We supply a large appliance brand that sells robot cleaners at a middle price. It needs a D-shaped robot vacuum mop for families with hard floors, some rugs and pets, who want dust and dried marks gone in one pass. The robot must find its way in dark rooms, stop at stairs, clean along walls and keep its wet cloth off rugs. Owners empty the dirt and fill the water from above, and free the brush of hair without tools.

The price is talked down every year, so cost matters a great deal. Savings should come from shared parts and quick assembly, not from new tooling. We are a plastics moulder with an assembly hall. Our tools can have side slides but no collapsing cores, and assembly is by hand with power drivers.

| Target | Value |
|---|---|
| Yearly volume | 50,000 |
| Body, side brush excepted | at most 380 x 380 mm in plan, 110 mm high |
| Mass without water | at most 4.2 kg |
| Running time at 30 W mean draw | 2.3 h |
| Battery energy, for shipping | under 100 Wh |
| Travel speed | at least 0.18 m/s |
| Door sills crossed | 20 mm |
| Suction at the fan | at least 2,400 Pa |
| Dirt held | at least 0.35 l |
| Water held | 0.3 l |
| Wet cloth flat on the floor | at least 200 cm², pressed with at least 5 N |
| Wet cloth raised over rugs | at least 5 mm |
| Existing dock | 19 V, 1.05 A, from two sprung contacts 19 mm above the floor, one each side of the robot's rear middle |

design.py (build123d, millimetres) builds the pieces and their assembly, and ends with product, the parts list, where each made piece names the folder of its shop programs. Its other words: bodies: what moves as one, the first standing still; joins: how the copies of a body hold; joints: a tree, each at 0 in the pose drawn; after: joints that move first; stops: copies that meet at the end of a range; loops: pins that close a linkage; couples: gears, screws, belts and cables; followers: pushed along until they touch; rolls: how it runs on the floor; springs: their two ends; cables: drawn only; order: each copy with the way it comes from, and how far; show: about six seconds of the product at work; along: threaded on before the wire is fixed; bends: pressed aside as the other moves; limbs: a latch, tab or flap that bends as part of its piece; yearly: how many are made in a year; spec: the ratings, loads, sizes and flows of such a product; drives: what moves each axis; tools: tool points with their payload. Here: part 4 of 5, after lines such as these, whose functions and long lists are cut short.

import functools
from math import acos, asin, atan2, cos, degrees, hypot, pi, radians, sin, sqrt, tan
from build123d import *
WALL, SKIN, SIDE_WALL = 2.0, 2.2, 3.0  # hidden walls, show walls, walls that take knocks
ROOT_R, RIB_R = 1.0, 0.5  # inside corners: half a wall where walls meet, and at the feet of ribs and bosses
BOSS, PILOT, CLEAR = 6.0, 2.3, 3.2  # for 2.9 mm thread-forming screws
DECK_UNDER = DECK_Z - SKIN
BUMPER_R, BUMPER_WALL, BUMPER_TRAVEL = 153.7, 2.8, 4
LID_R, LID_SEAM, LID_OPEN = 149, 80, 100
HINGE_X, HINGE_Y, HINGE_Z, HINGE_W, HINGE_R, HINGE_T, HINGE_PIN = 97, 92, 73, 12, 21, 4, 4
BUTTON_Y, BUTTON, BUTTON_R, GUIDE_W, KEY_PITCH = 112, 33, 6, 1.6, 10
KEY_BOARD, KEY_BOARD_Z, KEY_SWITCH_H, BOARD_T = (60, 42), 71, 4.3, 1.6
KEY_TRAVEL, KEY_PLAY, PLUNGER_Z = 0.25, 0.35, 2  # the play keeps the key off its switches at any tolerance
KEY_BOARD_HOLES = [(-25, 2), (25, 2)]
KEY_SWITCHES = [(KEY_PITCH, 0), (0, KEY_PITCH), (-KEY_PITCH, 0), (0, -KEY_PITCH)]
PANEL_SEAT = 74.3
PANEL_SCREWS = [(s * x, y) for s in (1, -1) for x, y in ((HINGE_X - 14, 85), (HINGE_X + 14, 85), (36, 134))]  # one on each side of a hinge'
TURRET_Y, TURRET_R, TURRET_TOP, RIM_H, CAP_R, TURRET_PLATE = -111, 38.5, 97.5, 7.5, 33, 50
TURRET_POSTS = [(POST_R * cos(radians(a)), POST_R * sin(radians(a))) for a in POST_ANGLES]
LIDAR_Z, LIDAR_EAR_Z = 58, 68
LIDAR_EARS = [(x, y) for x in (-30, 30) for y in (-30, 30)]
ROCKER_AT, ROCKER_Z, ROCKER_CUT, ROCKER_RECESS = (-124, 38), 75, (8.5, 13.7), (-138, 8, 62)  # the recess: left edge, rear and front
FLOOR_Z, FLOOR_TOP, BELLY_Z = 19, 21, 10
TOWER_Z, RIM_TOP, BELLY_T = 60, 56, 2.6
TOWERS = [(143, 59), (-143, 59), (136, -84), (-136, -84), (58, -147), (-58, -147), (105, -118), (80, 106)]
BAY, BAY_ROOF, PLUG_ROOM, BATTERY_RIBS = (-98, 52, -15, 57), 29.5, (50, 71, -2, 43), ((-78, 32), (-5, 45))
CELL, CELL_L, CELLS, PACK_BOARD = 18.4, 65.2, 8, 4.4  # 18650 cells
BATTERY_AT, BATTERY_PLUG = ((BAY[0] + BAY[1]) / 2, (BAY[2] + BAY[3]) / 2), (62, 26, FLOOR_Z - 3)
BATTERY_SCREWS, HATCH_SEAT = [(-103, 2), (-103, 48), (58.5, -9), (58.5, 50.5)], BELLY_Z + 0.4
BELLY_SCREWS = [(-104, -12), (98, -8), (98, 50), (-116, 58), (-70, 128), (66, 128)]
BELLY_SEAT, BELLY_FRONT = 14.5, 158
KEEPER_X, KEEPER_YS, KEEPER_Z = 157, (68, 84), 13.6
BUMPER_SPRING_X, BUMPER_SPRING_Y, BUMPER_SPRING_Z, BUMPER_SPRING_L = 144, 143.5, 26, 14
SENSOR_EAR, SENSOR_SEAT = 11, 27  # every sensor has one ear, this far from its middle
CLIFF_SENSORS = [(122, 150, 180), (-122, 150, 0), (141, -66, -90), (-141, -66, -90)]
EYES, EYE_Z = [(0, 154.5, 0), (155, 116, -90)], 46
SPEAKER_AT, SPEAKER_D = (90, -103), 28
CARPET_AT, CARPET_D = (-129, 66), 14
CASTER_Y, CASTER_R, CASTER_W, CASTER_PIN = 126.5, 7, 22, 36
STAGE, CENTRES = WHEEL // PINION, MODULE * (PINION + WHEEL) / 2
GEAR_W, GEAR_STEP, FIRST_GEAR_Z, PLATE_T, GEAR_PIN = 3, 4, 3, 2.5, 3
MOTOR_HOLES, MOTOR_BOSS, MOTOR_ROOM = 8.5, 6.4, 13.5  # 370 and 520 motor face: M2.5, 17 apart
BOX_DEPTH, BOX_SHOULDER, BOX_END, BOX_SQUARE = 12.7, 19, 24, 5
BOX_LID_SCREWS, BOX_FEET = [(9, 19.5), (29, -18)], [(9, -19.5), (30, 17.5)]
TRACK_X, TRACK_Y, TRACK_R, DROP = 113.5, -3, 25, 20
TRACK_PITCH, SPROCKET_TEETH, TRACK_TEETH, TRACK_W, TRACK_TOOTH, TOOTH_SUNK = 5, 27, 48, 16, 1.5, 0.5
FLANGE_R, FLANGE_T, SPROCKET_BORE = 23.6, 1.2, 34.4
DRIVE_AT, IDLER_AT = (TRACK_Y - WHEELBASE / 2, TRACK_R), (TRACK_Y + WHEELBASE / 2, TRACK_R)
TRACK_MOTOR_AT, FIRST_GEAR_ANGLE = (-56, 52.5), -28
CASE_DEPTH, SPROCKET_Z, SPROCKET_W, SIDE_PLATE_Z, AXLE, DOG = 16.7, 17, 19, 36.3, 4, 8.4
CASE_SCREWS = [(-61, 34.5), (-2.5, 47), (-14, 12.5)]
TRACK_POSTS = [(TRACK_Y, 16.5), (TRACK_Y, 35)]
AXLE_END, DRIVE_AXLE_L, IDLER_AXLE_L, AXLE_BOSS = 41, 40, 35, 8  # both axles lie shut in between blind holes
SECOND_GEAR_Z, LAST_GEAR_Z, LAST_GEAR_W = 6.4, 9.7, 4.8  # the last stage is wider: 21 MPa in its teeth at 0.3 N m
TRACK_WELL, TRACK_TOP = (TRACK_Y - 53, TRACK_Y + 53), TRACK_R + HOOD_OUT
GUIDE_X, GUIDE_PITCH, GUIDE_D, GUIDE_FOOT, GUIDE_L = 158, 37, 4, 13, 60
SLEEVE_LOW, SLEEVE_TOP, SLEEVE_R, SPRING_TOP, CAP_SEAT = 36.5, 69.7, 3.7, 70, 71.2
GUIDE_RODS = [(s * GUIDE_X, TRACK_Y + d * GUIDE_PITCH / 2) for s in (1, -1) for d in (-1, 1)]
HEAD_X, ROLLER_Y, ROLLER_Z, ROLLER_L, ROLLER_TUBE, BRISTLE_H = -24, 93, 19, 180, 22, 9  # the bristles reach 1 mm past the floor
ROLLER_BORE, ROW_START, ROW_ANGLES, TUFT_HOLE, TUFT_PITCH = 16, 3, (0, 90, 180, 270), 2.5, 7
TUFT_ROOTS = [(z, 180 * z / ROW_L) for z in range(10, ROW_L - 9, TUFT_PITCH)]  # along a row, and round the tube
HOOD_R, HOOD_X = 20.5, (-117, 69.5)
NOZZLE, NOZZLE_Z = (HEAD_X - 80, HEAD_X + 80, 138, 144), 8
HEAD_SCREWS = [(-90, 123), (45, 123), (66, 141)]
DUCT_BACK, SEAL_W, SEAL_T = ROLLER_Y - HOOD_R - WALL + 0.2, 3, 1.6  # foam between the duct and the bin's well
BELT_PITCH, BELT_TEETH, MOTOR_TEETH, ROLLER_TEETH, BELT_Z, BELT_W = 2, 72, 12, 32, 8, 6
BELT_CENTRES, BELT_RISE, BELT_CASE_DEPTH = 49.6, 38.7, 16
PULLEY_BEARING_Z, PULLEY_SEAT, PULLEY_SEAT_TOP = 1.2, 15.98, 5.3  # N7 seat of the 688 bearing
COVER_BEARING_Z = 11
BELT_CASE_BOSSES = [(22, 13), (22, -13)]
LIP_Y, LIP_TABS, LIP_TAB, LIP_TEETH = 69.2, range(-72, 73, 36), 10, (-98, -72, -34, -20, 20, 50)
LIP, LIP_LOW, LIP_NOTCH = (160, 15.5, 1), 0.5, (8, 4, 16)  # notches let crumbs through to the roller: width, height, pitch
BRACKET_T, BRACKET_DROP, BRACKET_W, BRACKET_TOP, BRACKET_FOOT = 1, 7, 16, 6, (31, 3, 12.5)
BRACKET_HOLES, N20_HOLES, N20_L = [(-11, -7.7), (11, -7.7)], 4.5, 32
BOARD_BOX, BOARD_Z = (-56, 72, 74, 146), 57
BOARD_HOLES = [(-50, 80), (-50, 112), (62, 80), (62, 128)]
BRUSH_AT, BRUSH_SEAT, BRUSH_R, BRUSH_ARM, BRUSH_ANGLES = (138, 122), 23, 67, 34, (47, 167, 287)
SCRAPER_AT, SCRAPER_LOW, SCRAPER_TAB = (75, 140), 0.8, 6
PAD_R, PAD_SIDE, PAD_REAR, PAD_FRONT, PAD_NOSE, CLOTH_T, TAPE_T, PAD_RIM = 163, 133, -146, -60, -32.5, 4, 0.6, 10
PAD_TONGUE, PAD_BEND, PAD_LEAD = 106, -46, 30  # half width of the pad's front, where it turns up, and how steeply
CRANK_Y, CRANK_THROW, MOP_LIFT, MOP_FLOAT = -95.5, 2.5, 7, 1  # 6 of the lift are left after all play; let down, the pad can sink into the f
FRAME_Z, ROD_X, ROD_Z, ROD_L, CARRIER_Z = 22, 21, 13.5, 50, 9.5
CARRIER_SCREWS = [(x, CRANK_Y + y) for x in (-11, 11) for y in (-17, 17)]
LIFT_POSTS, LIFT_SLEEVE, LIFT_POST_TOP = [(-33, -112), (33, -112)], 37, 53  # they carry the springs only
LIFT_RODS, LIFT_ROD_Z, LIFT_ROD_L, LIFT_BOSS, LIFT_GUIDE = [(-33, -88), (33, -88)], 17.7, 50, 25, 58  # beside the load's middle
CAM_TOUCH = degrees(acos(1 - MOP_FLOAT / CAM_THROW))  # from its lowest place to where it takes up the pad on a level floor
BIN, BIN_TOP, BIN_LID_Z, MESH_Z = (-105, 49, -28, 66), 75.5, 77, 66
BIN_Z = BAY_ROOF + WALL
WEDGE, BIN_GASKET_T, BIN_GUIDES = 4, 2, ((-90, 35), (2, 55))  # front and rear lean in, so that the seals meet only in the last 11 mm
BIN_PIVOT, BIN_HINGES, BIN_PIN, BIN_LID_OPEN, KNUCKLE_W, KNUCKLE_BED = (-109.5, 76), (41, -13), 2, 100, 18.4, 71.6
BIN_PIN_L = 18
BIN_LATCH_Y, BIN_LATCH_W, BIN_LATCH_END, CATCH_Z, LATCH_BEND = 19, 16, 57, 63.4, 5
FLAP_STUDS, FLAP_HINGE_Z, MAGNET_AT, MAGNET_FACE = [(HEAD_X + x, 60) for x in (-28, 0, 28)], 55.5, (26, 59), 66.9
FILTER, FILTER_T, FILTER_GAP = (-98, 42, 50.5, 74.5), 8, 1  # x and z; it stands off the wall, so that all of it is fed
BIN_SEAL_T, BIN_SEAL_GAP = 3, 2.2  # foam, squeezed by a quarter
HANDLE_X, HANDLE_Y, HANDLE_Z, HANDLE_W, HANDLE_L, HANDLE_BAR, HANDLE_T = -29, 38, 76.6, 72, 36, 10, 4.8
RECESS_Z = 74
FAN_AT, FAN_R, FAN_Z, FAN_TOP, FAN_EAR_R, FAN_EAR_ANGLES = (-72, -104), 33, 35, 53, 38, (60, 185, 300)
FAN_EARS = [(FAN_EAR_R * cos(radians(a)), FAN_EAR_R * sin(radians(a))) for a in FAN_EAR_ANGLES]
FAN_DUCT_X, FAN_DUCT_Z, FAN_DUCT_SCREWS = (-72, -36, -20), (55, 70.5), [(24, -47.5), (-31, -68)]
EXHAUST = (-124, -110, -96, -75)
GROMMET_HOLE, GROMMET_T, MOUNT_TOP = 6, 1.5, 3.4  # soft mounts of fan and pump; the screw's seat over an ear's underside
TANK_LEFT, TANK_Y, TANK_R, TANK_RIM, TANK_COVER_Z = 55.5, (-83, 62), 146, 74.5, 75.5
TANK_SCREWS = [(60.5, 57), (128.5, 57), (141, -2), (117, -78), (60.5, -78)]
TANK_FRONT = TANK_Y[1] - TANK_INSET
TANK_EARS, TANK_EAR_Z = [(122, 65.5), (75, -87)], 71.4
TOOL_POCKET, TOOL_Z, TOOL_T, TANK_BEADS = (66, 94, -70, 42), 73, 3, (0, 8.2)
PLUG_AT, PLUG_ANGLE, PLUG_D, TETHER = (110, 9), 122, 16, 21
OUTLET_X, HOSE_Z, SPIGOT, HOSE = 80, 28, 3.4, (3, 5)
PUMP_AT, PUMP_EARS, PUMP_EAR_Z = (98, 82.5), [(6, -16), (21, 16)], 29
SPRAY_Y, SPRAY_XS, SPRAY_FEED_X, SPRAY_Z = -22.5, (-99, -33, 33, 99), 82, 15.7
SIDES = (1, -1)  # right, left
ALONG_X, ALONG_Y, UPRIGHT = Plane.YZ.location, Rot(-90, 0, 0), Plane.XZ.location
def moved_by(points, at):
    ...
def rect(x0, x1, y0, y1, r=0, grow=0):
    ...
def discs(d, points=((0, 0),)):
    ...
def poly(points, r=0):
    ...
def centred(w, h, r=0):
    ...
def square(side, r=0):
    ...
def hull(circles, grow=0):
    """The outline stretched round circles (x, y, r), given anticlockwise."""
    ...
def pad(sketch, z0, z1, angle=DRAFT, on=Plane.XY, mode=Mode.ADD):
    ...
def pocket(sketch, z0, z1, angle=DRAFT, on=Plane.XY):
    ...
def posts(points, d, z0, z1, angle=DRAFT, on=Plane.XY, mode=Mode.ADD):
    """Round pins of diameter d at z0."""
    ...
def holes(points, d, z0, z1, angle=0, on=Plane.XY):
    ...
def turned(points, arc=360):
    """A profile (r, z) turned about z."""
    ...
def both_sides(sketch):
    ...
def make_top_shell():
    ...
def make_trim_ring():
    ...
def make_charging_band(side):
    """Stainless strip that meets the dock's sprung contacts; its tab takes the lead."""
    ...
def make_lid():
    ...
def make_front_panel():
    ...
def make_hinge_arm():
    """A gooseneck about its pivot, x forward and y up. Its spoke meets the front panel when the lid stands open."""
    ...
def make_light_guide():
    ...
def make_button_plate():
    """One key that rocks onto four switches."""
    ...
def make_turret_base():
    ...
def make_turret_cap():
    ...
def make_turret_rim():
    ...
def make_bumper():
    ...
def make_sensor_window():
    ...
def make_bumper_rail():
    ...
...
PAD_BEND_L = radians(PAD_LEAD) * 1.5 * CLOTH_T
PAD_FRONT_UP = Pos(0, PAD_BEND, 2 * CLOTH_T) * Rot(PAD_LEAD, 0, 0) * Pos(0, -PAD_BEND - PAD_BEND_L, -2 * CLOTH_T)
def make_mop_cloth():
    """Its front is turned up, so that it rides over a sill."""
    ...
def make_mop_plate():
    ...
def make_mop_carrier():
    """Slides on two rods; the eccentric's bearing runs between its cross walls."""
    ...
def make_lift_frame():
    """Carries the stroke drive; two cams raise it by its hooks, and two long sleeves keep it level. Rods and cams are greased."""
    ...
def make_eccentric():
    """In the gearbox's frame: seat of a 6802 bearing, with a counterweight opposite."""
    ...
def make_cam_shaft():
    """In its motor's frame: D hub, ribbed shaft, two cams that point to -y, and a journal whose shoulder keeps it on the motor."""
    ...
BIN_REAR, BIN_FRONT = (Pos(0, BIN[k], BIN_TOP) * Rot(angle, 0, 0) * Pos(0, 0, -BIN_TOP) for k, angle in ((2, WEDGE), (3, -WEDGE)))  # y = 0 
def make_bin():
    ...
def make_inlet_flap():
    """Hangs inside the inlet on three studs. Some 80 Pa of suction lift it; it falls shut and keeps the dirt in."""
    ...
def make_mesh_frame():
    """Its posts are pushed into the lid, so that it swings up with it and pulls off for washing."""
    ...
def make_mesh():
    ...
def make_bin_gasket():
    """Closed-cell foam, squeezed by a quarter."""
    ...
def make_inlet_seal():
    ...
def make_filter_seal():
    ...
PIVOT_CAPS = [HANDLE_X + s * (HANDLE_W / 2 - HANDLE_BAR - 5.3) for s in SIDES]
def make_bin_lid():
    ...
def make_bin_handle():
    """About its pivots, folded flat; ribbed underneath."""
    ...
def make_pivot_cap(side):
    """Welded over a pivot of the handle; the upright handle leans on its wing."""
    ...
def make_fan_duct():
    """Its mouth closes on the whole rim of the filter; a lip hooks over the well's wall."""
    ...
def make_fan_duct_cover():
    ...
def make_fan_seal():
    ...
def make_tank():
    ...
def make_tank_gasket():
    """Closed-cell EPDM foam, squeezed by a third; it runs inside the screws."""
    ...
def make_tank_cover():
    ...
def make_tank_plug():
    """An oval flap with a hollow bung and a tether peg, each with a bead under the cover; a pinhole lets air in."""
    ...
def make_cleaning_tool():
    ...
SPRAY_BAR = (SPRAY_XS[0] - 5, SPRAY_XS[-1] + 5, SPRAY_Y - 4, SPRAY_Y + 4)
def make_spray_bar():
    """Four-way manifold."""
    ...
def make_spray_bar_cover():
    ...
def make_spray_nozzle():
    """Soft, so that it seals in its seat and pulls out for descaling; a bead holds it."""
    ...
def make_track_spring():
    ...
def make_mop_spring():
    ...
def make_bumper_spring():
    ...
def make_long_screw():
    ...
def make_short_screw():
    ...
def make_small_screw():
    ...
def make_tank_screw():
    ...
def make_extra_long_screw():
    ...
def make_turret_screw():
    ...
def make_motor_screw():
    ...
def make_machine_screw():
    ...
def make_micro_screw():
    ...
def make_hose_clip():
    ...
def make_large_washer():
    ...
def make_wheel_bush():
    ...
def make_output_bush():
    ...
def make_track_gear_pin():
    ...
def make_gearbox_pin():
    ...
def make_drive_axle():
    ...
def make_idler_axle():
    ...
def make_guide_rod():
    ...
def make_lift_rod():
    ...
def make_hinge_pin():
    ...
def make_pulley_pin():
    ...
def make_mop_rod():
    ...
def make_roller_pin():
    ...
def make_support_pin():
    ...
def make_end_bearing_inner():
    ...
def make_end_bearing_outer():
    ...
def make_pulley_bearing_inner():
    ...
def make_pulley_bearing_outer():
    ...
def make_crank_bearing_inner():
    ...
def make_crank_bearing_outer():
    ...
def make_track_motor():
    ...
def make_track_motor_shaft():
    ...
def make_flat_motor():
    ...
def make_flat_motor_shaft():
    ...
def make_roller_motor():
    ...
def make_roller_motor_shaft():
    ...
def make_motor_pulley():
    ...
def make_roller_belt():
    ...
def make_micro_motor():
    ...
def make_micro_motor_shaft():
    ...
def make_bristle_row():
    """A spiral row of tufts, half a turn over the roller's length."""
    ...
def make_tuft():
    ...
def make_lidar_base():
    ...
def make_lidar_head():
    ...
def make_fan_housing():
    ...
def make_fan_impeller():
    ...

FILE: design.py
def make_grommet():
    """Its groove lies under z = 0."""
    t, neck = GROMMET_T, GROMMET_HOLE / 2
    with BuildPart() as grommet:
        add(turned([(2, -2 * t), (4.5, -2 * t), (4.5, -t), (neck, -t), (neck, 0), (4.5, 0), (4.5, t), (2, t)]))
        for r, edge in ((4.5, 0.6), (2, 0.3)):
            fillet(grommet.edges().filter_by(GeomType.CIRCLE).filter_by(lambda e: abs(e.radius - r) < 0.01), edge)
    return grommet.part


def make_grommet_sleeve():
    """Takes the screw's force past the rubber."""
    t = GROMMET_T
    with BuildPart() as sleeve:
        add(turned([(1.55, -t), (2, -t), (2, 2 * t), (3.7, 2 * t), (3.7, MOUNT_TOP), (1.55, MOUNT_TOP)]))
    return sleeve.part


def make_pump():
    ports = [(s * 5, HOSE_Z) for s in SIDES]
    with BuildPart() as pump:
        pad(rect(-11, 11, FLOOR_TOP + 2, FLOOR_TOP + 24, 3), 0, 24, 0, Plane.YZ)
        posts([(0, FLOOR_TOP + 13)], 20, 24, 50, 0, Plane.YZ)
        posts(ports, SPIGOT, 0, -7, 0, Plane.YZ)
        pad(Sketch() + [hull([(x, y, 4.8), (x, y / 4, 4.8)]) for x, y in PUMP_EARS], PUMP_EAR_Z, PUMP_EAR_Z + GROMMET_T, 0)
        holes(PUMP_EARS, GROMMET_HOLE, PUMP_EAR_Z, PUMP_EAR_Z + GROMMET_T)
        holes(ports, 1.5, -7, 8, on=Plane.YZ)
        pocket(rect(-7, 7, HOSE_Z - 2, HOSE_Z + 12, 1), 4, 10, 0, Plane.YZ)
    return pump.part


def hose(points):
    with BuildPart() as part:
        with BuildLine() as way:
            FilletPolyline(*points, radius=6)
        sweep(Plane(way.line @ 0, z_dir=way.line % 0) * (discs(HOSE[1]) - discs(HOSE[0])), way.line)
    return part.part


def make_suction_hose():
    x, y = PUMP_AT
    return hose([(OUTLET_X, TANK_FRONT + 1, HOSE_Z), (OUTLET_X, y - 5, HOSE_Z), (x - 1, y - 5, HOSE_Z)])


def make_spray_hose():
    x, y = PUMP_AT
    return hose([(x - 1, y + 5, HOSE_Z), (SPRAY_FEED_X, y + 5, HOSE_Z), (SPRAY_FEED_X, y + 5, SPRAY_Z), (SPRAY_FEED_X, SPRAY_BAR[3] + 1, SPRAY_Z)])


def make_battery():
    """Eight 18650 cells side by side in shrink sleeve, with their protection board along one end."""
    r, reach, half = CELL / 2 + 0.05, (CELLS - 1) * CELL / 2, (CELL_L + PACK_BOARD) / 2
    with BuildPart() as pack:
        pad(Sketch() + [discs(2 * r, [(k * CELL - reach, r)]) for k in range(CELLS)] + rect(-reach, reach, 1, 2 * r - 1), -half, CELL_L - half, 0, Plane.XZ)
        pad(rect(-reach, reach, 1, 2 * r - 1), CELL_L - half, half, 0, Plane.XZ)
    return pack.part


def make_battery_socket():
    """Its mouth on y = 0."""
    with BuildPart() as socket:
        pad(centred(17, 6), 0, -16, 0, Plane.XZ)
        pocket(centred(15, 4), 0, -7, 0, Plane.XZ)
    return socket.part


def make_battery_plug():
    with BuildPart() as plug:
        pad(centred(15.04, 4.04), 0, -6.8, 0, Plane.XZ)
        pad(centred(16, 5), 0, 7, 0, Plane.XZ)
    return plug.part


def with_ear(reach, z):
    """A sensor's fixing ear, along +x."""
    pad(hull([(SENSOR_EAR, 0, 3), (reach - 2, 0, 3)]), z, z + 1.5, 0)
    holes([(SENSOR_EAR, 0)], CLEAR, z, z + 1.5)


def make_light_barrier():
    with BuildPart() as barrier:
        pad(centred(12, 6), FLOOR_TOP, FLOOR_TOP + 10, 0)
        with_ear(7.5, SENSOR_SEAT)
        pocket(centred(4, 8), FLOOR_TOP + 10, FLOOR_TOP + 2, 0)
    return barrier.part


def make_cliff_sensor():
    with BuildPart() as sensor:
        pad(centred(14, 8, 1), FLOOR_Z - 1, FLOOR_TOP + 9, 0)
        with_ear(7, SENSOR_SEAT)
        holes([(-3.2, 0), (3.2, 0)], 5, FLOOR_Z - 1, FLOOR_Z)
    return sensor.part


def make_infrared_eye():
    with BuildPart() as eye:
        pad(centred(13, 7, 1), EYE_Z, EYE_Z + 10, 0)
        with_ear(7, EYE_Z)
        holes([(-3, EYE_Z + 6), (3, EYE_Z + 6)], 4.5, -3.5, -2.5, on=Plane.XZ)
    return eye.part


def make_carpet_sensor():
    with BuildPart() as sensor:
        add(turned([(0, BELLY_Z + 1), (CARPET_D / 2, BELLY_Z + 1), (CARPET_D / 2, FLOOR_TOP + 1), (CARPET_D / 2 + 1.5, FLOOR_TOP + 1), (CARPET_D / 2 + 1.5, FLOOR_TOP + 4), (0, FLOOR_TOP + 4)]))
    return sensor.part


def make_speaker():
    with BuildPart() as speaker:
        add(turned([(0, 1.6), (12, 0.6), (12, 0), (SPEAKER_D / 2, 0), (SPEAKER_D / 2, 1.6), (11, 2.6), (6.7, 2.6), (6.7, 5), (0, 5)]))
    return speaker.part


def make_key_switch():
    with BuildPart() as switch:
        pad(square(6), 0, 3.5, 0)
        holes([(0, 0)], 3.6, 3.5, PLUNGER_Z - KEY_TRAVEL)
    return switch.part


def make_key_plunger():
    with BuildPart() as plunger:
        posts([(0, 0)], 3.5, PLUNGER_Z, KEY_SWITCH_H, 0)
    return plunger.part


def make_power_switch():
    with BuildPart() as housing:
        pad(centred(15, 10.5, 1), 0, 1.5, 0)
        pad(centred(13.2, 8.2), 0, -10.5, 0)
        pad(both_sides(poly([(6.55, -1.7), (7.3, -2.1), (6.55, -6.8)])), -1.8, 1.8, 0, Plane.XZ)  # snap wedges
        pocket(centred(11.2, 6.8), 1.5, -4, 0)
        holes([(0, 0.75)], 1.3, -3.85, 3.85, on=Plane.XZ)
        pad(centred(0.8, 2.8) + Pos(5, 0) * centred(0.8, 2.8), -10.5, -16.5, 0)
    return housing.part


def make_power_rocker():
    with BuildPart() as rocker:
        pad(Pos(0, 0.75) * Rot(0, 0, 11) * (discs(10.9) & poly([(0, 1.05), (5.5, 2.1), (5.5, -2), (-5.5, -2), (-5.5, 2.1)])), -3.25, 3.25, 0, Plane.XZ)
        posts([(0, 0.75)], 1.2, -3.8, 3.8, 0, Plane.XZ)
    return rocker.part


def make_fine_filter():
    """Its dirty face on y = 0; a tab on top pulls it out."""
    x0, x1, z0, z1 = FILTER
    with BuildPart() as pleats:
        pad(rect(x0, x1, z0, z1), 0, FILTER_T, 0, Plane.XZ)
        fillet(pleats.faces().sort_by(Axis.Y)[-1].edges(), RIB_R)
        for shift, face, root, top in ((0, -FILTER_T - 0.2, -0.7, z1 - 3.3), (2.5, 0.2, 0.7 - FILTER_T, z1 - 1.5)):
            pocket(Sketch() + [poly([(x + shift, face), (x + shift + 4.4, face), (x + shift + 2.2, root)]) for x in range(x0 + 4, x1 - 8, 5)], z0 + 3.3, top, 0)
        pad(Pos((x0 + x1) / 2, -FILTER_T + 1) * centred(16, 0.5), z1, z1 + 4, 0)
    return pleats.part


def make_hook_tape():
    return sheet(centred(25, 70), TAPE_T)


def make_hook_strip():
    return sheet(centred(180, 7), TAPE_T)


def make_magnet():
    with BuildPart() as magnet:
        posts([(0, 0)], 6, 0, 3, 0)
        chamfer(magnet.edges().filter_by(GeomType.CIRCLE), 0.15)
    return magnet.part


# ======== Where the copies stand

DOWN, UP = Location(), Rot(180, 0, 0)  # screws driven down, and up


def driven(points, z, way=DOWN, place=Location()):
    return [place * Pos(x, y, z) * way for x, y in points]


def in_module(side, point, z=0, angle=0):
    return MODULES[side] * Pos(side * point[0], point[1], z) * Rot(0, 0, angle)


def mirrored(points, side):
    return [(side * x, y) for x, y in points]


def track_angle(side, k):
    return train_angles(mirrored(TRACK_GEARS, side))[k]


def track_gear_at(side, k):
    """k: 1 and 2 the clusters, counted from the output, 3 the motor's pinion."""
    return in_module(side, TRACK_GEARS[k], SECOND_GEAR_Z if k == 1 else FIRST_GEAR_Z - 0.3 * (k == 3), track_angle(side, k))


def box_gear_at(box, k):
    return box * Pos(*BOX_GEARS[k], FIRST_GEAR_Z - 0.3 * (k == 2)) * Rot(0, 0, train_angles(BOX_GEARS)[k])


def sprocket_at(side, idler):
    """Each has a groove toward the belt's end."""
    return in_module(side, IDLER_AT if idler else DRIVE_AT, SPROCKET_Z, 180 * ((side < 0) != idler))


def on_floor(units):
    return [Pos(x, y) * Rot(0, 0, angle) for x, y, angle in units]


BOXES = (BRUSH_BOX, MOP_BOX)
MICRO_MOTORS = (FLAP_MOTOR, CAM_MOTOR)
SPROCKETS = [sprocket_at(s, idler) for idler in (0, 1) for s in SIDES]
TRACK_BELTS = [place * Pos(0, 0, (SPROCKET_W - TRACK_W) / 2) for place in SPROCKETS[:2]]
TRACK_MOTORS = [in_module(s, TRACK_MOTOR_AT, 0, s * FIRST_GEAR_ANGLE) for s in SIDES]
BOX_MOTORS = [box * Pos(*BOX_GEARS[2]) for box in BOXES]
TRACK_ROTORS = [in_module(s, TRACK_MOTOR_AT, 0, track_angle(s, 3)) for s in SIDES]
BOX_ROTORS = [place * Rot(0, 0, train_angles(BOX_GEARS)[2]) for place in BOX_MOTORS]
CAM_SHAFT = CAM_MOTOR * Rot(0, 0, -CAM_TOUCH)
MOUNTS = driven(moved_by(FAN_EARS, FAN_AT), FAN_Z) + driven(moved_by(PUMP_EARS, PUMP_AT), PUMP_EAR_Z)
ROLLER_MOTOR = ROLLER_DRIVE * Pos(BELT_CENTRES, 0)
ROLLER = ROLLER_DRIVE * Pos(0, 0, HOOD_X[0] - WALL - HEAD_X + ROLLER_L / 2) * UP  # z runs to the right from its left end
END_CAP = Plane((HOOD_X[1] - 1.3, ROLLER_Y, ROLLER_Z), (0, 1, 0), (1, 0, 0)).location
END_BEARINGS = [END_CAP * Pos(0, 0, 0.8), ROLLER_DRIVE * Pos(0, 0, COVER_BEARING_Z)]
INLET_FLAP = BIN_FRONT * Pos(0, -WALL) * UPRIGHT
CRANK_BEARING = MOP_BOX * Pos(0, CRANK_THROW, BOX_SHOULDER)
HANDLE = Pos(HANDLE_X, HANDLE_Y, HANDLE_Z)
ROCKER = Pos(*ROCKER_AT, ROCKER_Z) * Rot(0, 0, 90)
TURRET = Pos(0, TURRET_Y)
HOSE_CLIPS = [Pos(OUTLET_X, TANK_FRONT + 3, HOSE_Z) * ALONG_Y, *[Pos(PUMP_AT[0] - 4.5, PUMP_AT[1] - s * 5, HOSE_Z) * ALONG_X for s in SIDES], Pos(SPRAY_FEED_X, SPRAY_BAR[3] + 3, SPRAY_Z) * ALONG_Y]

# the motors' screws go in with thread-locker; the thread-forming ones lock themselves in the plastic
FIXINGS = {
    "Long screw": {
        "shell": driven(TOWERS, TOWER_Z - WALL, UP),
        "head": driven(HEAD_SCREWS, FLOOR_Z, UP),
        "brush drive": driven(BOX_FEET, BOX_DEPTH + 3, DOWN, BRUSH_BOX),
        "brush": driven([(0, 0)], BOX_END + 1.5, DOWN, BRUSH_BOX),
        "mop drive": driven(BOX_FEET, BOX_DEPTH + WALL, DOWN, MOP_BOX),
        "eccentric": driven([(0, 0)], BOX_END + 0.9, DOWN, MOP_BOX),
        "mop plate": driven(CARRIER_SCREWS, CARRIER_Z - WALL, UP),
        "lift posts": driven(LIFT_POSTS, LIFT_POST_TOP + 0.8),
        "fan duct": driven(FAN_DUCT_SCREWS, FAN_DUCT_Z[0] + WALL),
        "tank": driven(TANK_EARS, TANK_EAR_Z + 1.8),
        "belt case": driven(BELT_CASE_BOSSES, BELT_CASE_DEPTH + WALL, DOWN, ROLLER_DRIVE),
        **{f"case {s}": driven(mirrored(CASE_SCREWS, s), 0, UP, MODULES[s]) for s in SIDES},
        **{f"side plate {s}": driven(mirrored(TRACK_POSTS, s), SIDE_PLATE_Z + 1.3, DOWN, MODULES[s]) for s in SIDES},
        **{f"box {k}": driven(BOX_LID_SCREWS, 0, UP, box) for k, box in enumerate(BOXES, 1)}},
    "Short screw": {
        "sensors": driven([ear_of(*s) for s in BARRIERS + CLIFF_SENSORS], SENSOR_SEAT + 1.5),
        "eyes": driven([ear_of(*s) for s in EYES], EYE_Z + 1.5),
        **{f"bracket {k}": driven(bracket_spots(m), m.position.Z - BRACKET_DROP + BRACKET_T) for k, m in enumerate(MICRO_MOTORS, 1)},
        "board": driven(BOARD_HOLES, BOARD_Z + BOARD_T),
        "lidar": driven(LIDAR_EARS, LIDAR_EAR_Z - 2, UP, TURRET),
        "battery": driven(BATTERY_SCREWS, HATCH_SEAT, UP),
        "belly": driven(BELLY_SCREWS, BELLY_SEAT - WALL, UP)},
    "Small screw": {
        "panel": driven(PANEL_SCREWS, PANEL_SEAT - 1.8, UP),
        "buttons": driven(moved_by(KEY_BOARD_HOLES, (0, BUTTON_Y)), KEY_BOARD_Z - BOARD_T, UP)},
    "Tank screw": {"tank cover": driven(TANK_SCREWS, TANK_COVER_Z + WALL)},
    "Extra long screw": {
        "fan": driven(moved_by(FAN_EARS, FAN_AT), FAN_Z + MOUNT_TOP),
        "pump": driven(moved_by(PUMP_EARS, PUMP_AT), PUMP_EAR_Z + MOUNT_TOP),
        "keepers": driven([(s * KEEPER_X, y) for s in SIDES for y in KEEPER_YS], KEEPER_Z, UP)},
    "Turret screw": {"turret": driven(TURRET_POSTS, DECK_UNDER - SKIN, UP, TURRET)},
    "Motor screw": {f"motor {k}": driven([(0, s * MOTOR_HOLES) for s in SIDES], PLATE_T, DOWN, m) for k, m in enumerate(TRACK_MOTORS + BOX_MOTORS, 1)},
    "Machine screw": {"roller motor": driven([(0, s * 12.5) for s in SIDES], PLATE_T, DOWN, ROLLER_MOTOR)},
    "Micro screw": {f"micro {k}": driven([(s * N20_HOLES, 0) for s in SIDES], BRACKET_T, DOWN, m) for k, m in enumerate(MICRO_MOTORS, 1)},
}


def copies(part, places):
    return [place * part for place in places]


def screws(part, kind):
    return copies(part, [place for group in FIXINGS[kind].values() for place in group])


if __name__ == "__main__":
    assembly = Compound(children=[
        Location() * make_chassis(),  # Chassis-1
        Location() * make_top_shell(),  # Top shell-1
        Location() * make_trim_ring(),  # Trim ring-1
        Location() * make_charging_band(1),  # Right charging band-1
        Location() * make_charging_band(-1),  # Left charging band-1
        Location() * make_lid(),  # Lid-1
        Location() * make_front_panel(),  # Front panel-1
        *copies(make_hinge_arm(), [Pos(s * HINGE_X, HINGE_Y, HINGE_Z) * ALONG_X for s in SIDES]),  # Hinge arm
        Location() * make_light_guide(),  # Light guide-1
        Location() * make_button_plate(),  # Button plate-1
        Pos(0, BUTTON_Y, KEY_BOARD_Z - BOARD_T) * make_button_board(),  # Button board-1
        *copies(make_key_switch(), driven(moved_by(KEY_SWITCHES, (0, BUTTON_Y)), KEY_BOARD_Z)),  # Key switch
        *copies(make_key_plunger(), driven(moved_by(KEY_SWITCHES, (0, BUTTON_Y)), KEY_BOARD_Z)),  # Key plunger
        ROCKER * make_power_switch(),  # Power switch-1
        ROCKER * make_power_rocker(),  # Power rocker-1
        TURRET * make_turret_base(),  # Turret base-1
        TURRET * make_turret_cap(),  # Turret cap-1
        TURRET * make_turret_rim(),  # Turret rim-1
        TURRET * make_lidar_base(),  # Lidar base-1
        TURRET * make_lidar_head(),  # Lidar head-1
        Location() * make_bumper(),  # Bumper-1
        Location() * make_sensor_window(),  # Sensor window-1
        Location() * make_bumper_rail(),  # Bumper rail-1
        *copies(make_bumper_keeper(), [Pos(s * KEEPER_X, sum(KEEPER_YS) / 2, KEEPER_Z) for s in SIDES]),  # Bumper keeper
        *copies(make_bumper_spring(), [Pos(s * BUMPER_SPRING_X, BUMPER_SPRING_Y, BUMPER_SPRING_Z) * ALONG_Y for s in SIDES]),  # Bumper spring
        Location() * make_bottom_cover(),  # Bottom cover-1
        Location() * make_battery_cover(),  # Battery cover-1
        Pos(*BATTERY_AT, BELLY_Z) * make_battery(),  # Battery-1
        Pos(*BATTERY_PLUG) * make_battery_socket(),  # Battery socket-1
        Pos(*BATTERY_PLUG) * make_battery_plug(),  # Battery plug-1
        Pos(*BATTERY_AT, BAY_ROOF - 1.5) * make_battery_foam(),  # Battery foam-1
        Pos(0, CASTER_Y, CASTER_R) * ALONG_X * make_support_roller(),  # Support roller-1
        Pos(-CASTER_PIN / 2, CASTER_Y, CASTER_R) * ALONG_X * make_support_pin(),  # Support pin-1
        Pos(SCRAPER_AT[0], SCRAPER_AT[1] + LIP[2] / 2) * UPRIGHT * make_scraper(),  # Brush scraper-1
        *copies(make_light_barrier(), on_floor(BARRIERS)),  # Light barrier
        *copies(make_cliff_sensor(), on_floor(CLIFF_SENSORS)),  # Cliff sensor
        *copies(make_infrared_eye(), on_floor(EYES)),  # Infrared eye
        Pos(*CARPET_AT) * make_carpet_sensor(),  # Carpet sensor-1
        Pos(*SPEAKER_AT, FLOOR_TOP) * make_speaker(),  # Speaker-1
        MODULES[1] * make_track_case(1),  # Right track case-1
        MODULES[-1] * make_track_case(-1),  # Left track case-1
        MODULES[1] * make_track_plate(1),  # Right motor plate-1
        MODULES[-1] * make_track_plate(-1),  # Left motor plate-1
        *copies(make_side_plate(), [in_module(s, (TRACK_Y, 0), SIDE_PLATE_Z) for s in SIDES]),  # Side plate
        *copies(make_track_motor(), TRACK_MOTORS),  # Track motor
        *copies(make_track_motor_shaft(), TRACK_ROTORS),  # Track motor shaft
        *copies(make_motor_pinion(), [track_gear_at(s, 3) for s in SIDES] + [box_gear_at(b, 2) for b in BOXES]),  # Motor pinion
        *copies(make_cluster_gear(), [track_gear_at(s, 2) for s in SIDES] + [box_gear_at(b, 1) for b in BOXES]),  # Cluster gear
        *copies(make_second_gear(), [track_gear_at(s, 1) for s in SIDES]),  # Second gear
        *copies(make_track_gear_pin(), [in_module(s, TRACK_GEARS[k], 0.6) for k in (1, 2) for s in SIDES]),  # Track gear pin
        *copies(make_track_gear(), [in_module(s, DRIVE_AT) for s in SIDES]),  # Track gear
        *copies(make_sprocket(), SPROCKETS),  # Sprocket
        *copies(make_sprocket_cap(), [place * Pos(0, 0, SPROCKET_W - FLANGE_T) for place in SPROCKETS]),  # Sprocket cap
        *copies(make_wheel_bush(), [place * Pos(0, 0, 5.5) for place in SPROCKETS]),  # Wheel bush
        *copies(make_drive_axle(), [in_module(s, DRIVE_AT, AXLE_END - DRIVE_AXLE_L) for s in SIDES]),  # Drive axle
        *copies(make_idler_axle(), [in_module(s, IDLER_AT, AXLE_END - IDLER_AXLE_L) for s in SIDES]),  # Idler axle
        *copies(make_track_belt(), TRACK_BELTS),  # Track belt
        *copies(make_track_cord(), TRACK_BELTS),  # Track cord
        *copies(make_guide_rod(), driven(GUIDE_RODS, GUIDE_FOOT)),  # Guide rod
        *copies(make_track_spring(), driven(GUIDE_RODS, TRACK_TOP)),  # Track spring
        *copies(make_spring_cap(), driven(GUIDE_RODS, SPRING_TOP)),  # Spring cap
        *copies(make_gearbox(), BOXES),  # Gearbox
        *copies(make_gearbox_plate(), BOXES),  # Gearbox plate
        *copies(make_gearbox_pin(), [b * Pos(*BOX_GEARS[1], 1.2) for b in BOXES]),  # Gearbox pin
        *copies(make_output_gear(), BOXES),  # Output gear
        *copies(make_output_bush(), [b * Pos(0, 0, BOX_DEPTH - WALL) for b in BOXES]),  # Output bush
        BOX_MOTORS[0] * make_flat_motor(),  # Brush motor-1
        BOX_ROTORS[0] * make_flat_motor_shaft(),  # Brush motor shaft-1

        BOX_MOTORS[1] * make_flat_motor(),  # Mop motor-1
        BOX_ROTORS[1] * make_flat_motor_shaft(),  # Mop motor shaft-1
        BRUSH_BOX * make_brush_hub(),  # Brush hub-1
        *copies(make_tuft(), [BRUSH_BOX * Rot(0, 0, 180 - a) for a in BRUSH_ANGLES]),  # Tuft
        Location() * make_suction_head(),  # Suction head-1
        Location() * make_duct_cover(),  # Duct cover-1
        Pos(0, DUCT_BACK + 0.2) * UPRIGHT * make_head_seal(),  # Head seal-1
        FLAP_MOTOR * make_flap(),  # Flap-1
        *copies(make_motor_bracket(), MICRO_MOTORS),  # Motor bracket
        *copies(make_micro_motor(), MICRO_MOTORS),  # Micro motor
        *copies(make_micro_motor_shaft(), [FLAP_MOTOR, CAM_SHAFT]),  # Micro motor shaft
        ROLLER_DRIVE * make_belt_case(),  # Belt case-1
        ROLLER_DRIVE * Pos(0, 0, BELT_CASE_DEPTH) * make_belt_cover(),  # Belt cover-1
        ROLLER_MOTOR * make_roller_motor(),  # Roller motor-1
        ROLLER_MOTOR * make_roller_motor_shaft(),  # Roller motor shaft-1
        ROLLER_MOTOR * make_motor_pulley(),  # Motor pulley-1
        ROLLER_DRIVE * make_roller_pulley(),  # Roller pulley-1
        ROLLER_DRIVE * Pos(0, 0, BELT_Z) * make_roller_belt(),  # Roller belt-1
        ROLLER_DRIVE * Pos(0, 0, PULLEY_BEARING_Z) * make_pulley_bearing_inner(),  # Pulley bearing inner-1
        ROLLER_DRIVE * Pos(0, 0, PULLEY_BEARING_Z) * make_pulley_bearing_outer(),  # Pulley bearing outer-1
        ROLLER * make_roller_tube(),  # Roller tube-1
        *copies(make_roller_plug(), [ROLLER, ROLLER * Pos(0, 0, ROLLER_L) * UP]),  # Roller plug
        *copies(make_bristle_row(), [ROLLER * Pos(0, 0, ROW_START) * Rot(0, 0, a) for a in ROW_ANGLES]),  # Bristle row
        *copies(make_felt_washer(), [ROLLER * Pos(0, 0, z) for z in (-2, ROLLER_L)]),  # Felt washer
        ROLLER * Pos(0, 0, ROLLER_L - 13) * make_roller_pin(),  # Roller pin-1
        END_CAP * make_roller_end_cap(),  # Roller end cap-1
        *copies(make_end_bearing_inner(), END_BEARINGS),  # End bearing inner
        *copies(make_end_bearing_outer(), END_BEARINGS),  # End bearing outer
        ROLLER_DRIVE * Pos(0, 0, COVER_BEARING_Z - 8) * make_pulley_pin(),  # Pulley pin-1
        Location() * make_roller_guard(),  # Roller guard-1
        Pos(HEAD_X, LIP_Y + LIP[2]) * UPRIGHT * make_lip(),  # Roller lip-1
        Pos(0, NOZZLE[2] - WALL) * UPRIGHT * make_nozzle_lip(),  # Nozzle lip-1
        Pos(0, 0, BOARD_Z) * make_main_board(),  # Main board-1
        Location() * make_lift_frame(),  # Lift frame-1
        Location() * make_mop_carrier(),  # Mop carrier-1
        Location() * make_mop_plate(),  # Mop plate-1
        Location() * make_mop_cloth(),  # Mop cloth-1
        *copies(make_hook_tape(), [Pos(x, CRANK_Y + 8, CLOTH_T) for x in (-85, -35, 35, 85)]),  # Hook tape
        PAD_FRONT_UP * Pos(0, PAD_BEND + PAD_BEND_L + 4, CLOTH_T) * make_hook_strip(),  # Hook strip-1
        *copies(make_lift_rod(), driven(LIFT_RODS, LIFT_ROD_Z)),  # Lift rod
        *copies(make_mop_rod(), [Pos(s * ROD_X, CRANK_Y - ROD_L / 2, ROD_Z) * ALONG_Y for s in SIDES]),  # Mop rod
        MOP_BOX * make_eccentric(),  # Eccentric-1
        CRANK_BEARING * make_crank_bearing_inner(),  # Crank bearing inner-1
        CRANK_BEARING * make_crank_bearing_outer(),  # Crank bearing outer-1
        *copies(make_mop_spring(), driven(LIFT_POSTS, LIFT_SLEEVE)),  # Mop spring
        *copies(make_large_washer(), driven(LIFT_POSTS, LIFT_POST_TOP) + [MOP_BOX * Pos(0, 0, BOX_END + 0.1)]),  # Large washer
        CAM_SHAFT * make_cam_shaft(),  # Cam shaft-1
        Location() * make_bin(),  # Bin-1
        Location() * make_mesh_frame(),  # Mesh frame-1
        Pos(0, 0, MESH_Z - 0.5) * make_mesh(),  # Mesh-1
        Pos(0, 0, BIN_LID_Z - BIN_GASKET_T) * make_bin_gasket(),  # Bin gasket-1
        Location() * make_bin_lid(),  # Bin lid-1
        HANDLE * make_bin_handle(),  # Bin handle-1
        Pos(PIVOT_CAPS[0], HANDLE_Y, RECESS_Z) * make_pivot_cap(1),  # Right pivot cap-1
        Pos(PIVOT_CAPS[1], HANDLE_Y, RECESS_Z) * make_pivot_cap(-1),  # Left pivot cap-1
        *copies(make_hinge_pin(), [Pos(BIN_PIVOT[0], y - BIN_PIN_L / 2, BIN_PIVOT[1]) * ALONG_Y for y in BIN_HINGES]),  # Hinge pin
        INLET_FLAP * make_inlet_flap(),  # Inlet flap-1
        Pos(MAGNET_AT[0], MAGNET_FACE, MAGNET_AT[1]) * UPRIGHT * make_magnet(),  # Bin magnet-1
        BIN_REAR * Pos(0, -FILTER_GAP) * make_fine_filter(),  # Fine filter-1
        BIN_FRONT * Pos(0, BIN_SEAL_T) * UPRIGHT * make_inlet_seal(),  # Inlet seal-1
        BIN_REAR * Pos(0, -FILTER_GAP - FILTER_T) * UPRIGHT * make_filter_seal(),  # Filter seal-1
        Pos(*FAN_AT) * make_fan_housing(),  # Fan housing-1
        Pos(*FAN_AT) * make_fan_impeller(),  # Fan impeller-1
        *copies(make_grommet(), [mount * Pos(0, 0, GROMMET_T) for mount in MOUNTS]),  # Grommet
        *copies(make_grommet_sleeve(), MOUNTS),  # Grommet sleeve
        Pos(*FAN_AT, FAN_TOP) * make_fan_seal(),  # Fan seal-1
        Location() * make_fan_duct(),  # Fan duct-1
        Location() * make_fan_duct_cover(),  # Fan duct cover-1
        Pos(EXHAUST[0], (EXHAUST[2] + EXHAUST[3]) / 2, FLOOR_TOP + RIB_R) * ALONG_X * make_muffler(),  # Muffler-1
        Location() * make_tank(),  # Tank-1
        Pos(0, 0, TANK_RIM) * make_tank_gasket(),  # Tank gasket-1
        Location() * make_tank_cover(),  # Tank cover-1
        Pos(*PLUG_AT, TANK_COVER_Z + WALL) * Rot(0, 0, PLUG_ANGLE) * make_tank_plug(),  # Tank plug-1
        Pos((TOOL_POCKET[0] + TOOL_POCKET[1]) / 2, -8, TOOL_Z) * make_cleaning_tool(),  # Cleaning tool-1
        Pos(*PUMP_AT) * make_pump(),  # Pump-1
        Location() * make_suction_hose(),  # Suction hose-1
        Location() * make_spray_hose(),  # Spray hose-1
        *copies(make_hose_clip(), HOSE_CLIPS),  # Hose clip
        Location() * make_spray_bar(),  # Spray bar-1
        Location() * make_spray_bar_cover(),  # Spray bar cover-1
        *copies(make_spray_nozzle(), [Pos(x, SPRAY_Y, BELLY_Z + BELLY_T - 3) for x in SPRAY_XS]),  # Spray nozzle
        *screws(make_long_screw(), "Long screw"),  # Long screw
        *screws(make_short_screw(), "Short screw"),  # Short screw
        *screws(make_small_screw(), "Small screw"),  # Small screw
        *screws(make_tank_screw(), "Tank screw"),  # Tank screw
        *screws(make_extra_long_screw(), "Extra long screw"),  # Extra long screw
        *screws(make_turret_screw(), "Turret screw"),  # Turret screw
        *screws(make_motor_screw(), "Motor screw"),  # Motor screw
        *screws(make_machine_screw(), "Machine screw"),  # Machine screw
        *screws(make_micro_screw(), "Micro screw"),  # Micro screw
    ])


# ======== The product

def named(piece, *numbers):
    return [f"{piece}-{n}" for n in numbers]


def one(*pieces):
    return [f"{piece}-1" for piece in pieces]


def fixing(group):
    """The copies of one group of screws."""
    for kind, groups in FIXINGS.items():
        members = [name for name, places in groups.items() for _ in places]
        if group in groups:
            return [f"{kind}-{n}" for n, name in enumerate(members, 1) if name == group]


def point(place, *at):
    return [round(v, 3) for v in (place * Pos(*at or (0, 0, 0))).position]


def axis_of(place, way=1):
    return [round(way * v, 5) + 0.0 for v in Plane(place).z_dir]


def made(material, finish, *names, **more):
    return {name: {"folder": name.lower().replace(" ", "_"), "material": material, "finish": finish, **more} for name in names}


def unit(bought, material, finish, grams, **more):
    return {"bought": bought, "material": material, "finish": finish, "grams": grams, **more}


def motor(name, bought, grams, holes_at, thread, pitch, depth=3.5, shaft_grams=0.7):
    tapped = [{"male": False, "d": thread, "pitch": pitch, "from": [*at, 0], "to": [*at, -depth]} for at in holes_at]
    return {name: unit(bought, "steel", "zinc steel", grams, threads=tapped), f"{name} shaft": unit(bought, "steel", "steel", shaft_grams)}


WHITE, BLACK, BLUE, NATURAL = "#f3f3f0 plastic", "#1b1b1d plastic", "#0b93cf plastic", "#e9e5d8 plastic"
FACE = [(0, s * MOTOR_HOLES) for s in SIDES]
PIECES = {
    **made("ABS", WHITE, "Top shell", "Lid", "Front panel", "Button plate", "Turret base", "Turret cap", "Bumper", "Bumper rail", "Tank"),
    **made("PC-ABS", WHITE, "Hinge arm"),
    **made("ABS", "#c4917f paint", "Trim ring"),
    **made("ABS", "chrome", "Turret rim"),
    **made("ABS", BLACK, "Chassis", "Bottom cover", "Battery cover", "Suction head", "Duct cover", "Flap", "Belt case", "Belt cover", "Roller tube", "Roller plug",
           "Roller guard", "Mop plate", "Fan duct", "Fan duct cover", "Spray bar", "Spray bar cover"),
    **made("PC-ABS", BLACK, "Right track case", "Left track case", "Right motor plate", "Left motor plate", "Gearbox", "Gearbox plate"),
    **made("ABS", "#5d6065 plastic", "Mesh frame"),
    **made("ABS", BLUE, "Bin handle"),
    **made("PP", WHITE, "Cleaning tool"),
    **made("PC", "#0c0c0e plastic", "Sensor window"),
    **made("PC", "#23262b plastic", "Light guide"),
    **made("PC", "clear", "Bin", "Bin lid", "Right pivot cap", "Left pivot cap", "Tank cover"),
    **made("acetal (POM)", BLACK, "Side plate", "Sprocket", "Sprocket cap", "Spring cap", "Bumper keeper", "Roller end cap", "Mop carrier", "Lift frame"),
    **made("acetal (POM)", NATURAL, "Motor pinion", "Track gear", "Output gear", "Roller pulley"),
    **made("PA6", NATURAL, "Cluster gear", "Cam shaft"),
    **made("PA6-GF30", NATURAL, "Second gear"),
    **made("TPE", "#e8e8e6 rubber", "Spray nozzle"),
    **made("PA6", BLACK, "Support roller", "Brush hub"),
    **made("zinc", "zinc", "Eccentric"),
    **made("stainless steel 304", "chrome", "Right charging band", "Left charging band"),
    **made("galvanised steel DX51D", "zinc steel", "Motor bracket"),
    **made("stainless steel 304", "stainless steel", "Track spring", "Mop spring", "Bumper spring"),
    **made("rubber NBR", "black rubber", "Track belt", "Roller lip", "Nozzle lip", "Brush scraper"),
    **made("foam", "#63666b foam", "Bin gasket"),
    **made("foam", "#e8e8e6 foam", "Tank gasket"),
    **made("silicone", "#0b93cf rubber", "Tank plug"),
    **made("silicone", "#8d9096 rubber", "Inlet flap"),
    **made("foam", "#2a2a2c foam", "Head seal", "Inlet seal", "Filter seal", "Fan seal", "Muffler", "Battery foam"),
    **made("felt", "#8d8d8d felt", "Felt washer"),
    **made("fabric", "#c5cad2 fabric", "Mop cloth"),
    **made("fabric", "#3d3f42 fabric", "Mesh"),
    **made("FR4", "green", "Main board", "Button board"),
    **motor("Track motor", "brushed DC motor 370, 14.4 V 5 W, 7100 rpm, 6.5 mN m, with D shaft and magnetic encoder", 56, FACE, 2.5, 0.45),
    **motor("Brush motor", "brushed DC motor 520, 14.4 V 2 W, 4800 rpm, 3.5 mN m, with D shaft and PTC protector", 55, FACE, 2.5, 0.45),
    **motor("Mop motor", "brushed DC motor 520, 14.4 V 6 W, 14000 rpm, 4.5 mN m, with D shaft and PTC protector", 55, FACE, 2.5, 0.45),
    **motor("Roller motor", "brushed DC motor 545, 14.4 V 12 W, 4800 rpm, 25 mN m, with PTC protector", 160, [(0, s * 12.5) for s in SIDES], 3, 0.5, 4.5, 3.5),
    **motor("Micro motor", "micro metal gear motor N20, 12 V, 30 rpm, 0.06 N m, with encoder", 10, [(s * N20_HOLES, 0) for s in SIDES], 1.6, 0.35, 2.2),
    "Lidar base": unit("360 degree laser distance sensor 5 V 2 W, with its motor", "ABS", BLACK, 115),
    "Lidar head": unit("360 degree laser distance sensor 5 V 2 W, with its motor", "ABS", "#0c0c0e plastic", 55),
    "Fan housing": unit("brushless blower motor 14.4 V 25 W, 2700 Pa, with fan wheel and driver", "PBT", BLACK, 135),
    "Fan impeller": unit("brushless blower motor 14.4 V 25 W, 2700 Pa, with fan wheel and driver", "aluminium", "aluminium", 15),
    "Pump": unit("micro diaphragm pump 5 V 1 W, with strainer and anti-drip valve", "PP", "#d8d8d4 plastic", 42),
    "Battery": unit("lithium-ion battery pack 14.4 V 4900 mAh, 4S2P 18650, with protection board, fuse and thermistor", "lithium cells", "#2f6fb5 plastic", 400),
    "Power switch": unit("rectangular rocker switch 15 x 10.5, cut-out 13.5 x 8.5, 1-pole, 6 A", "PA66", BLACK, 1.4),
    "Power rocker": unit("rectangular rocker switch 15 x 10.5, cut-out 13.5 x 8.5, 1-pole, 6 A", "PA66", BLACK, 0.5),
    "Key switch": unit("tact switch 6 x 6 x 4.3, surface mount", "PA66", BLACK, 0.17),
    "Key plunger": unit("tact switch 6 x 6 x 4.3, surface mount", "PA66", BLACK, 0.03),
    "Light barrier": unit("slotted optical sensor 3.3 V, 4 mm gap", "PC", BLACK, 1.2),
    "Cliff sensor": unit("infrared cliff sensor 3.3 V", "PC", BLACK, 2.5),
    "Infrared eye": unit("infrared wall and dock sensor 3.3 V", "PC", BLACK, 2),
    "Carpet sensor": unit("ultrasonic floor sensor 3.3 V, 300 kHz", "aluminium", "aluminium", 5),
    "Speaker": unit("thin film loudspeaker 28 mm, 8 ohm, 1 W, with leads", "steel", "zinc steel", 5.5),
    "Motor pulley": unit("timing pulley round-tooth 2 mm, 12 teeth, bore 3.17", "brass", "brass", 3),
    "Roller belt": unit("timing belt round-tooth 2 mm, 6 wide, endless, 144 long, 72 teeth", "rubber", "black rubber", 1.2, flexible=True),
    "Track cord": unit("endless woven polyester band 14 x 0.5, 240 long, dipped for rubber", "fabric", "#2a2a2c fabric", 1.3, flexible=True),
    "Bristle row": unit(f"row of {len(TUFT_ROOTS)} stapled tufts, nylon bristles {BRISTLE_H} high", "nylon bristles", "#dfe3e6 plastic", 3, flexible=True),
    "Tuft": unit("tuft of nylon bristles 46 long", "nylon bristles", "#efece4 plastic", 0.4, flexible=True),
    "Fine filter": unit("pleated fine filter 140 x 24 x 8 in a soft frame, with a pull tab", "felt", "#ece6d8 felt", 14),
    "Hook tape": unit("hook-and-loop tape 25 x 70, hook side self-adhesive", "fabric", "#dddddd fabric", 1),
    "Hook strip": unit("hook-and-loop tape 7 x 180, hook side self-adhesive", "fabric", "#dddddd fabric", 0.7),
    "Battery socket": unit("wire-to-wire socket, 5 poles at 3 mm, 5 A a contact", "PA66", BLACK, 1.2),
    "Battery plug": unit("wire-to-wire plug, 5 poles at 3 mm, 5 A a contact", "PA66", BLACK, 1),
    "Bin magnet": {"bought": "MAGNET 6x3"},
    "Grommet": unit("rubber grommet for a 6 mm hole, 6 x 4, 1.5 mm panel", "rubber", "black rubber", 0.23, flexible=True),
    "Grommet sleeve": unit("flanged brass sleeve 3.1 x 4 x 4.9 for a grommet", "brass", "brass", 0.3),
    "Hose clip": unit("double wire spring clip for a 5 mm hose", "stainless steel", "stainless steel", 0.1, flexible=True),
    "Suction hose": unit("silicone hose 3 x 5", "silicone", "#e6d5de rubber", 0.5, tube=5),
    "Spray hose": unit("silicone hose 3 x 5", "silicone", "#e6d5de rubber", 2, tube=5),
    "Wheel bush": unit("sintered bronze bush 4 x 8 x 8", "bronze", "bronze", 2),
    "Output bush": unit("sintered bronze bush 8 x 12 x 5", "bronze", "bronze", 2.1),
    "Large washer": unit("large washer ISO 7093 M3", "steel", "zinc steel", 0.35),
    **{f"{name} bearing {part}": {"bought": f"BEARING {size}"} for name, size in (("End", 623), ("Pulley", 688), ("Crank", 6802)) for part in ("inner", "outer")},
    **{name: {"bought": f"ISO2338 {size}"} for name, size in (("Drive axle", "4x40"), ("Idler axle", "4x35"), ("Guide rod", "4x60"), ("Support pin", "3x36"))},
    "Lift rod": unit("knurled pin 4 x 50, ground stainless steel, knurl at one end", "stainless steel", "steel", 4.9),
    "Hinge pin": unit("knurled pin 2 x 18, stainless steel, knurl in the middle", "stainless steel", "steel", 0.4),
    **{name: unit(f"knurled pin 3 x {length}, ground stainless steel, knurl at one end", "stainless steel", "steel", round(0.055 * length, 1))
       for name, length in (("Track gear pin", 16), ("Gearbox pin", 12), ("Mop rod", ROD_L), ("Roller pin", 20), ("Pulley pin", 12))},
    **{name: {"bought": size} for name, size in (("Long screw", "TAPPING 2.9x9.5"), ("Short screw", "TAPPING 2.9x8"), ("Small screw", "TAPPING 2.2x6.5"), ("Turret screw", "TAPPING 2.2x13"),
                                                 ("Tank screw", "TAPPING 2.2x9.5"), ("Extra long screw", "TAPPING 2.9x13"),
                                                 ("Motor screw", "ISO7045 M2.5x5"), ("Machine screw", "ISO7045 M3x6"), ("Micro screw", "ISO7045 M1.6x2.5"))},
}

X, Y, Z = [1, 0, 0], [0, 1, 0], [0, 0, 1]
ABOVE, BELOW, LEFT, RIGHT, AHEAD, BEHIND = Z, [0, 0, -1], [-1, 0, 0], X, Y, [0, -1, 0]


def hinge(name, on, at, axis, **more):
    return {"name": name, "type": "hinge", "on": on, "moves": name, "at": at, "axis": axis, **more}


def slide(name, on, at, axis, travel, **more):
    return {"name": name, "type": "slide", "on": on, "moves": name, "at": at, "axis": axis, "range": travel, **more}


def mesh(follows, drive, ratio, *between):
    return {"follows": follows, "drive": drive, "ratio": ratio, "between": list(between)}


def put(what, way=None, travel=30, **more):
    return {"put": [what] if isinstance(what, str) else what, **({"from": way, "travel": travel} if way else {}), **more}


def group(name, *steps):
    return {"group": name, "steps": list(steps)}


def joined(how, host, *guests):
    return [[guest, host, how] for guest in guests]


BODIES = {
    "frame": ["Chassis-1"],
    "lid": ["Lid-1", *named("Hinge arm", 1, 2)],
    "rocker": ["Power rocker-1"],
    "key": ["Button plate-1", *named("Key plunger", 1, 2, 3, 4)],
    "lidar": ["Lidar head-1"],
    "fan": ["Fan impeller-1"],
    "bumper": one("Bumper", "Sensor window", "Bumper rail"),
    "support roller": ["Support roller-1"],
    "bin": one("Bin", "Fine filter", "Inlet seal", "Filter seal", "Inlet flap", "Bin magnet") + named("Hinge pin", 1, 2),
    "bin lid": one("Bin lid", "Mesh frame", "Mesh", "Bin gasket", "Right pivot cap", "Left pivot cap"),
    "bin handle": ["Bin handle-1"],
    "roller": one("Roller tube", "Roller pulley", "Roller pin", "Pulley pin", "Pulley bearing inner") + named("End bearing inner", 1, 2)
    + named("Roller plug", 1, 2) + named("Felt washer", 1, 2) + named("Bristle row", 1, 2, 3, 4),
    "roller rotor": one("Roller motor shaft", "Motor pulley"),
    "nozzle flap": one("Flap", "Micro motor shaft"),
    "side brush": one("Output gear", "Brush hub") + named("Tuft", 1, 2, 3) + fixing("brush"),
    "brush gear": ["Cluster gear-3"],
    "brush rotor": ["Brush motor shaft-1", "Motor pinion-3"],
    "lift cam": ["Micro motor shaft-2", "Cam shaft-1"],
    "mop lift": ["Lift frame-1", "Gearbox-2", "Gearbox plate-2", "Gearbox pin-2", "Output bush-2", "Mop motor-1", *named("Mop rod", 1, 2), *fixing("mop drive"), *fixing("box 2"), *fixing("motor 4")],
    "mop crank": ["Output gear-2", "Eccentric-1", "Crank bearing inner-1", "Large washer-3", *fixing("eccentric")],
    "crank ring": ["Crank bearing outer-1"],
    "mop gear": ["Cluster gear-4"],
    "mop rotor": ["Mop motor shaft-1", "Motor pinion-4"],
    "mop stroke": one("Mop carrier", "Mop plate", "Mop cloth", "Hook strip") + named("Hook tape", 1, 2, 3, 4) + fixing("mop plate"),
}
JOINTS = [
    hinge("lid", "frame", [0, HINGE_Y, HINGE_Z], LEFT, range=[0, LID_OPEN], holds_by="hand"),  # it stays open past centre, on its stop, with no detent on the way
    hinge("rocker", "frame", point(ROCKER, 0, 0, 0.75), LEFT, range=[0, 22], holds_by=one("Power rocker", "Power switch")),
    slide("key", "frame", [0, BUTTON_Y, KEY_BOARD_Z + KEY_SWITCH_H], BELOW, [-KEY_PLAY, KEY_TRAVEL],
          holds_by=one("Key plunger", "Key switch")),  # it lies loose on the plungers and rocks onto one at a time
    hinge("lidar", "frame", [0, TURRET_Y, LIDAR_EAR_Z], Z),
    hinge("fan", "frame", [*FAN_AT, FAN_Z], Z),
    slide("bumper", "frame", [0, KEEPER_YS[1], FLOOR_Z], BEHIND, [0, BUMPER_TRAVEL]),  # struck at a corner it also swivels, and trips that side's barrier
    hinge("support roller", "frame", [0, CASTER_Y, CASTER_R], LEFT),
    slide("bin", "frame", [HANDLE_X, HANDLE_Y, BIN_Z], Z, [0, 50], comes_out=True, after={"lid": LID_OPEN}, holds_by="hand"),
    hinge("bin lid", "bin", [BIN_PIVOT[0], BIN_LATCH_Y, BIN_PIVOT[1]], BEHIND, range=[0, BIN_LID_OPEN], after={"lid": LID_OPEN, "bin": 50, "bin latch": LATCH_BEND},
          holds_by=one("Bin lid", "Bin")),
    hinge("bin handle", "bin lid", point(HANDLE), LEFT, range=[0, 90], after={"lid": LID_OPEN}),
    hinge("roller", "frame", point(ROLLER_DRIVE), LEFT),
    hinge("roller rotor", "frame", point(ROLLER_MOTOR), LEFT),
    hinge("nozzle flap", "frame", point(FLAP_MOTOR), LEFT, range=[0, 90]),
    hinge("lift cam", "frame", point(CAM_MOTOR), X, range=[-round(CAM_TOUCH), 180 - round(CAM_TOUCH)]),
    slide("mop lift", "frame", [0, LIFT_RODS[0][1], FRAME_Z], Z, [-MOP_FLOAT, MOP_LIFT]),
    slide("mop stroke", "mop lift", [0, CRANK_Y, ROD_Z], Y, [-CRANK_THROW, CRANK_THROW]),
    *[hinge(name, on, point(box, *at, 0), axis_of(box, -1))
      for names, on, box in ((("side brush", "brush gear", "brush rotor"), "frame", BRUSH_BOX), (("mop crank", "mop gear", "mop rotor"), "mop lift", MOP_BOX))
      for name, at in zip(names, BOX_GEARS)],
    hinge("crank ring", "mop crank", point(CRANK_BEARING), Z),
]
COUPLES = [
    {"follows": "roller rotor", "drive": "roller", "between": one("Motor pulley", "Roller pulley"), "belt": "Roller belt-1"},
    mesh("brush gear", "side brush", -STAGE, "Cluster gear-3", "Output gear-1"),
    mesh("brush rotor", "brush gear", -STAGE, "Motor pinion-3", "Cluster gear-3"),
    mesh("mop gear", "mop crank", -STAGE, "Cluster gear-4", "Output gear-2"),
    mesh("mop rotor", "mop gear", -STAGE, "Motor pinion-4", "Cluster gear-4"),
]
STOPS = [
    {"joint": "lid", "at": 0, "between": one("Lid", "Top shell")},
    {"joint": "lid", "at": LID_OPEN, "between": one("Hinge arm", "Front panel")},
    {"joint": "key", "at": -KEY_PLAY, "between": one("Button plate", "Light guide")},
    {"joint": "key", "at": KEY_TRAVEL, "between": one("Key plunger", "Key switch")},
    {"joint": "bin", "at": 0, "between": one("Bin", "Chassis")},
    {"joint": "bin lid", "at": BIN_LID_OPEN, "between": one("Bin lid", "Bin")},
    {"joint": "bin handle", "at": 0, "between": one("Bin handle", "Bin lid")},
    {"joint": "bin handle", "at": 90, "between": one("Bin handle", "Right pivot cap")},
    *[{"joint": "bumper", "at": at, "between": one("Bumper", "Bumper keeper")} for at in (0, BUMPER_TRAVEL)],
]
# Welds are ultrasonic, and their energy directors are drawn melted down; ring, bands and foam are stuck on with double-sided tape
JOINS = [
    *joined("glue", "Top shell-1", *one("Trim ring", "Right charging band", "Left charging band")),
    *joined("snap", "Top shell-1", "Power switch-1"),
    *joined("weld", "Lid-1", *named("Hinge arm", 1, 2)),
    *joined("glue", "Front panel-1", "Light guide-1"),
    *joined("solder", "Button board-1", *named("Key switch", 1, 2, 3, 4)),
    *[["Button plate-1", plunger, "rests"] for plunger in named("Key plunger", 1, 2, 3, 4)],
    *joined("glue", "Turret cap-1", "Turret rim-1"),
    *joined("glue", "Bumper-1", *one("Sensor window", "Bumper rail")),
    *joined("glue", "Chassis-1", *one("Speaker", "Carpet sensor", "Muffler", "Battery foam", "Battery socket")),
    *joined("press", "Battery socket-1", "Battery plug-1"),
    *joined("press", "Chassis-1", *named("Lift rod", 1, 2), "Spray bar cover-1"),
    *joined("press", "Chassis-1", *named("Guide rod", 1, 2, 3, 4)),  # the shell's sockets shut them in

    *[[f"Spring cap-{n}", f"Guide rod-{n}", "press"] for n in (1, 2, 3, 4)],
    *joined("snap", "Bottom cover-1", *one("Brush scraper", "Roller guard")),
    *joined("glue", "Brush hub-1", *named("Tuft", 1, 2, 3)),
    *joined("weld", "Suction head-1", "Duct cover-1"),
    *joined("glue", "Suction head-1", "Head seal-1"),
    *joined("snap", "Roller guard-1", "Roller lip-1"),
    *joined("press", "Micro motor shaft-1", "Flap-1"),
    *joined("press", "Roller motor shaft-1", "Motor pulley-1"),
    *joined("press", "Belt case-1", "Pulley bearing outer-1"),
    *joined("press", "Roller pulley-1", *one("Pulley bearing inner", "Pulley pin")),
    *joined("press", "Pulley pin-1", "End bearing inner-2"),
    *joined("press", "Belt cover-1", "End bearing outer-2"),
    *joined("glue", "Roller tube-1", *named("Roller plug", 1, 2)),
    *joined("press", "Roller tube-1", *named("Bristle row", 1, 2, 3, 4)),  # each tuft is wedged in its hole by a wire staple
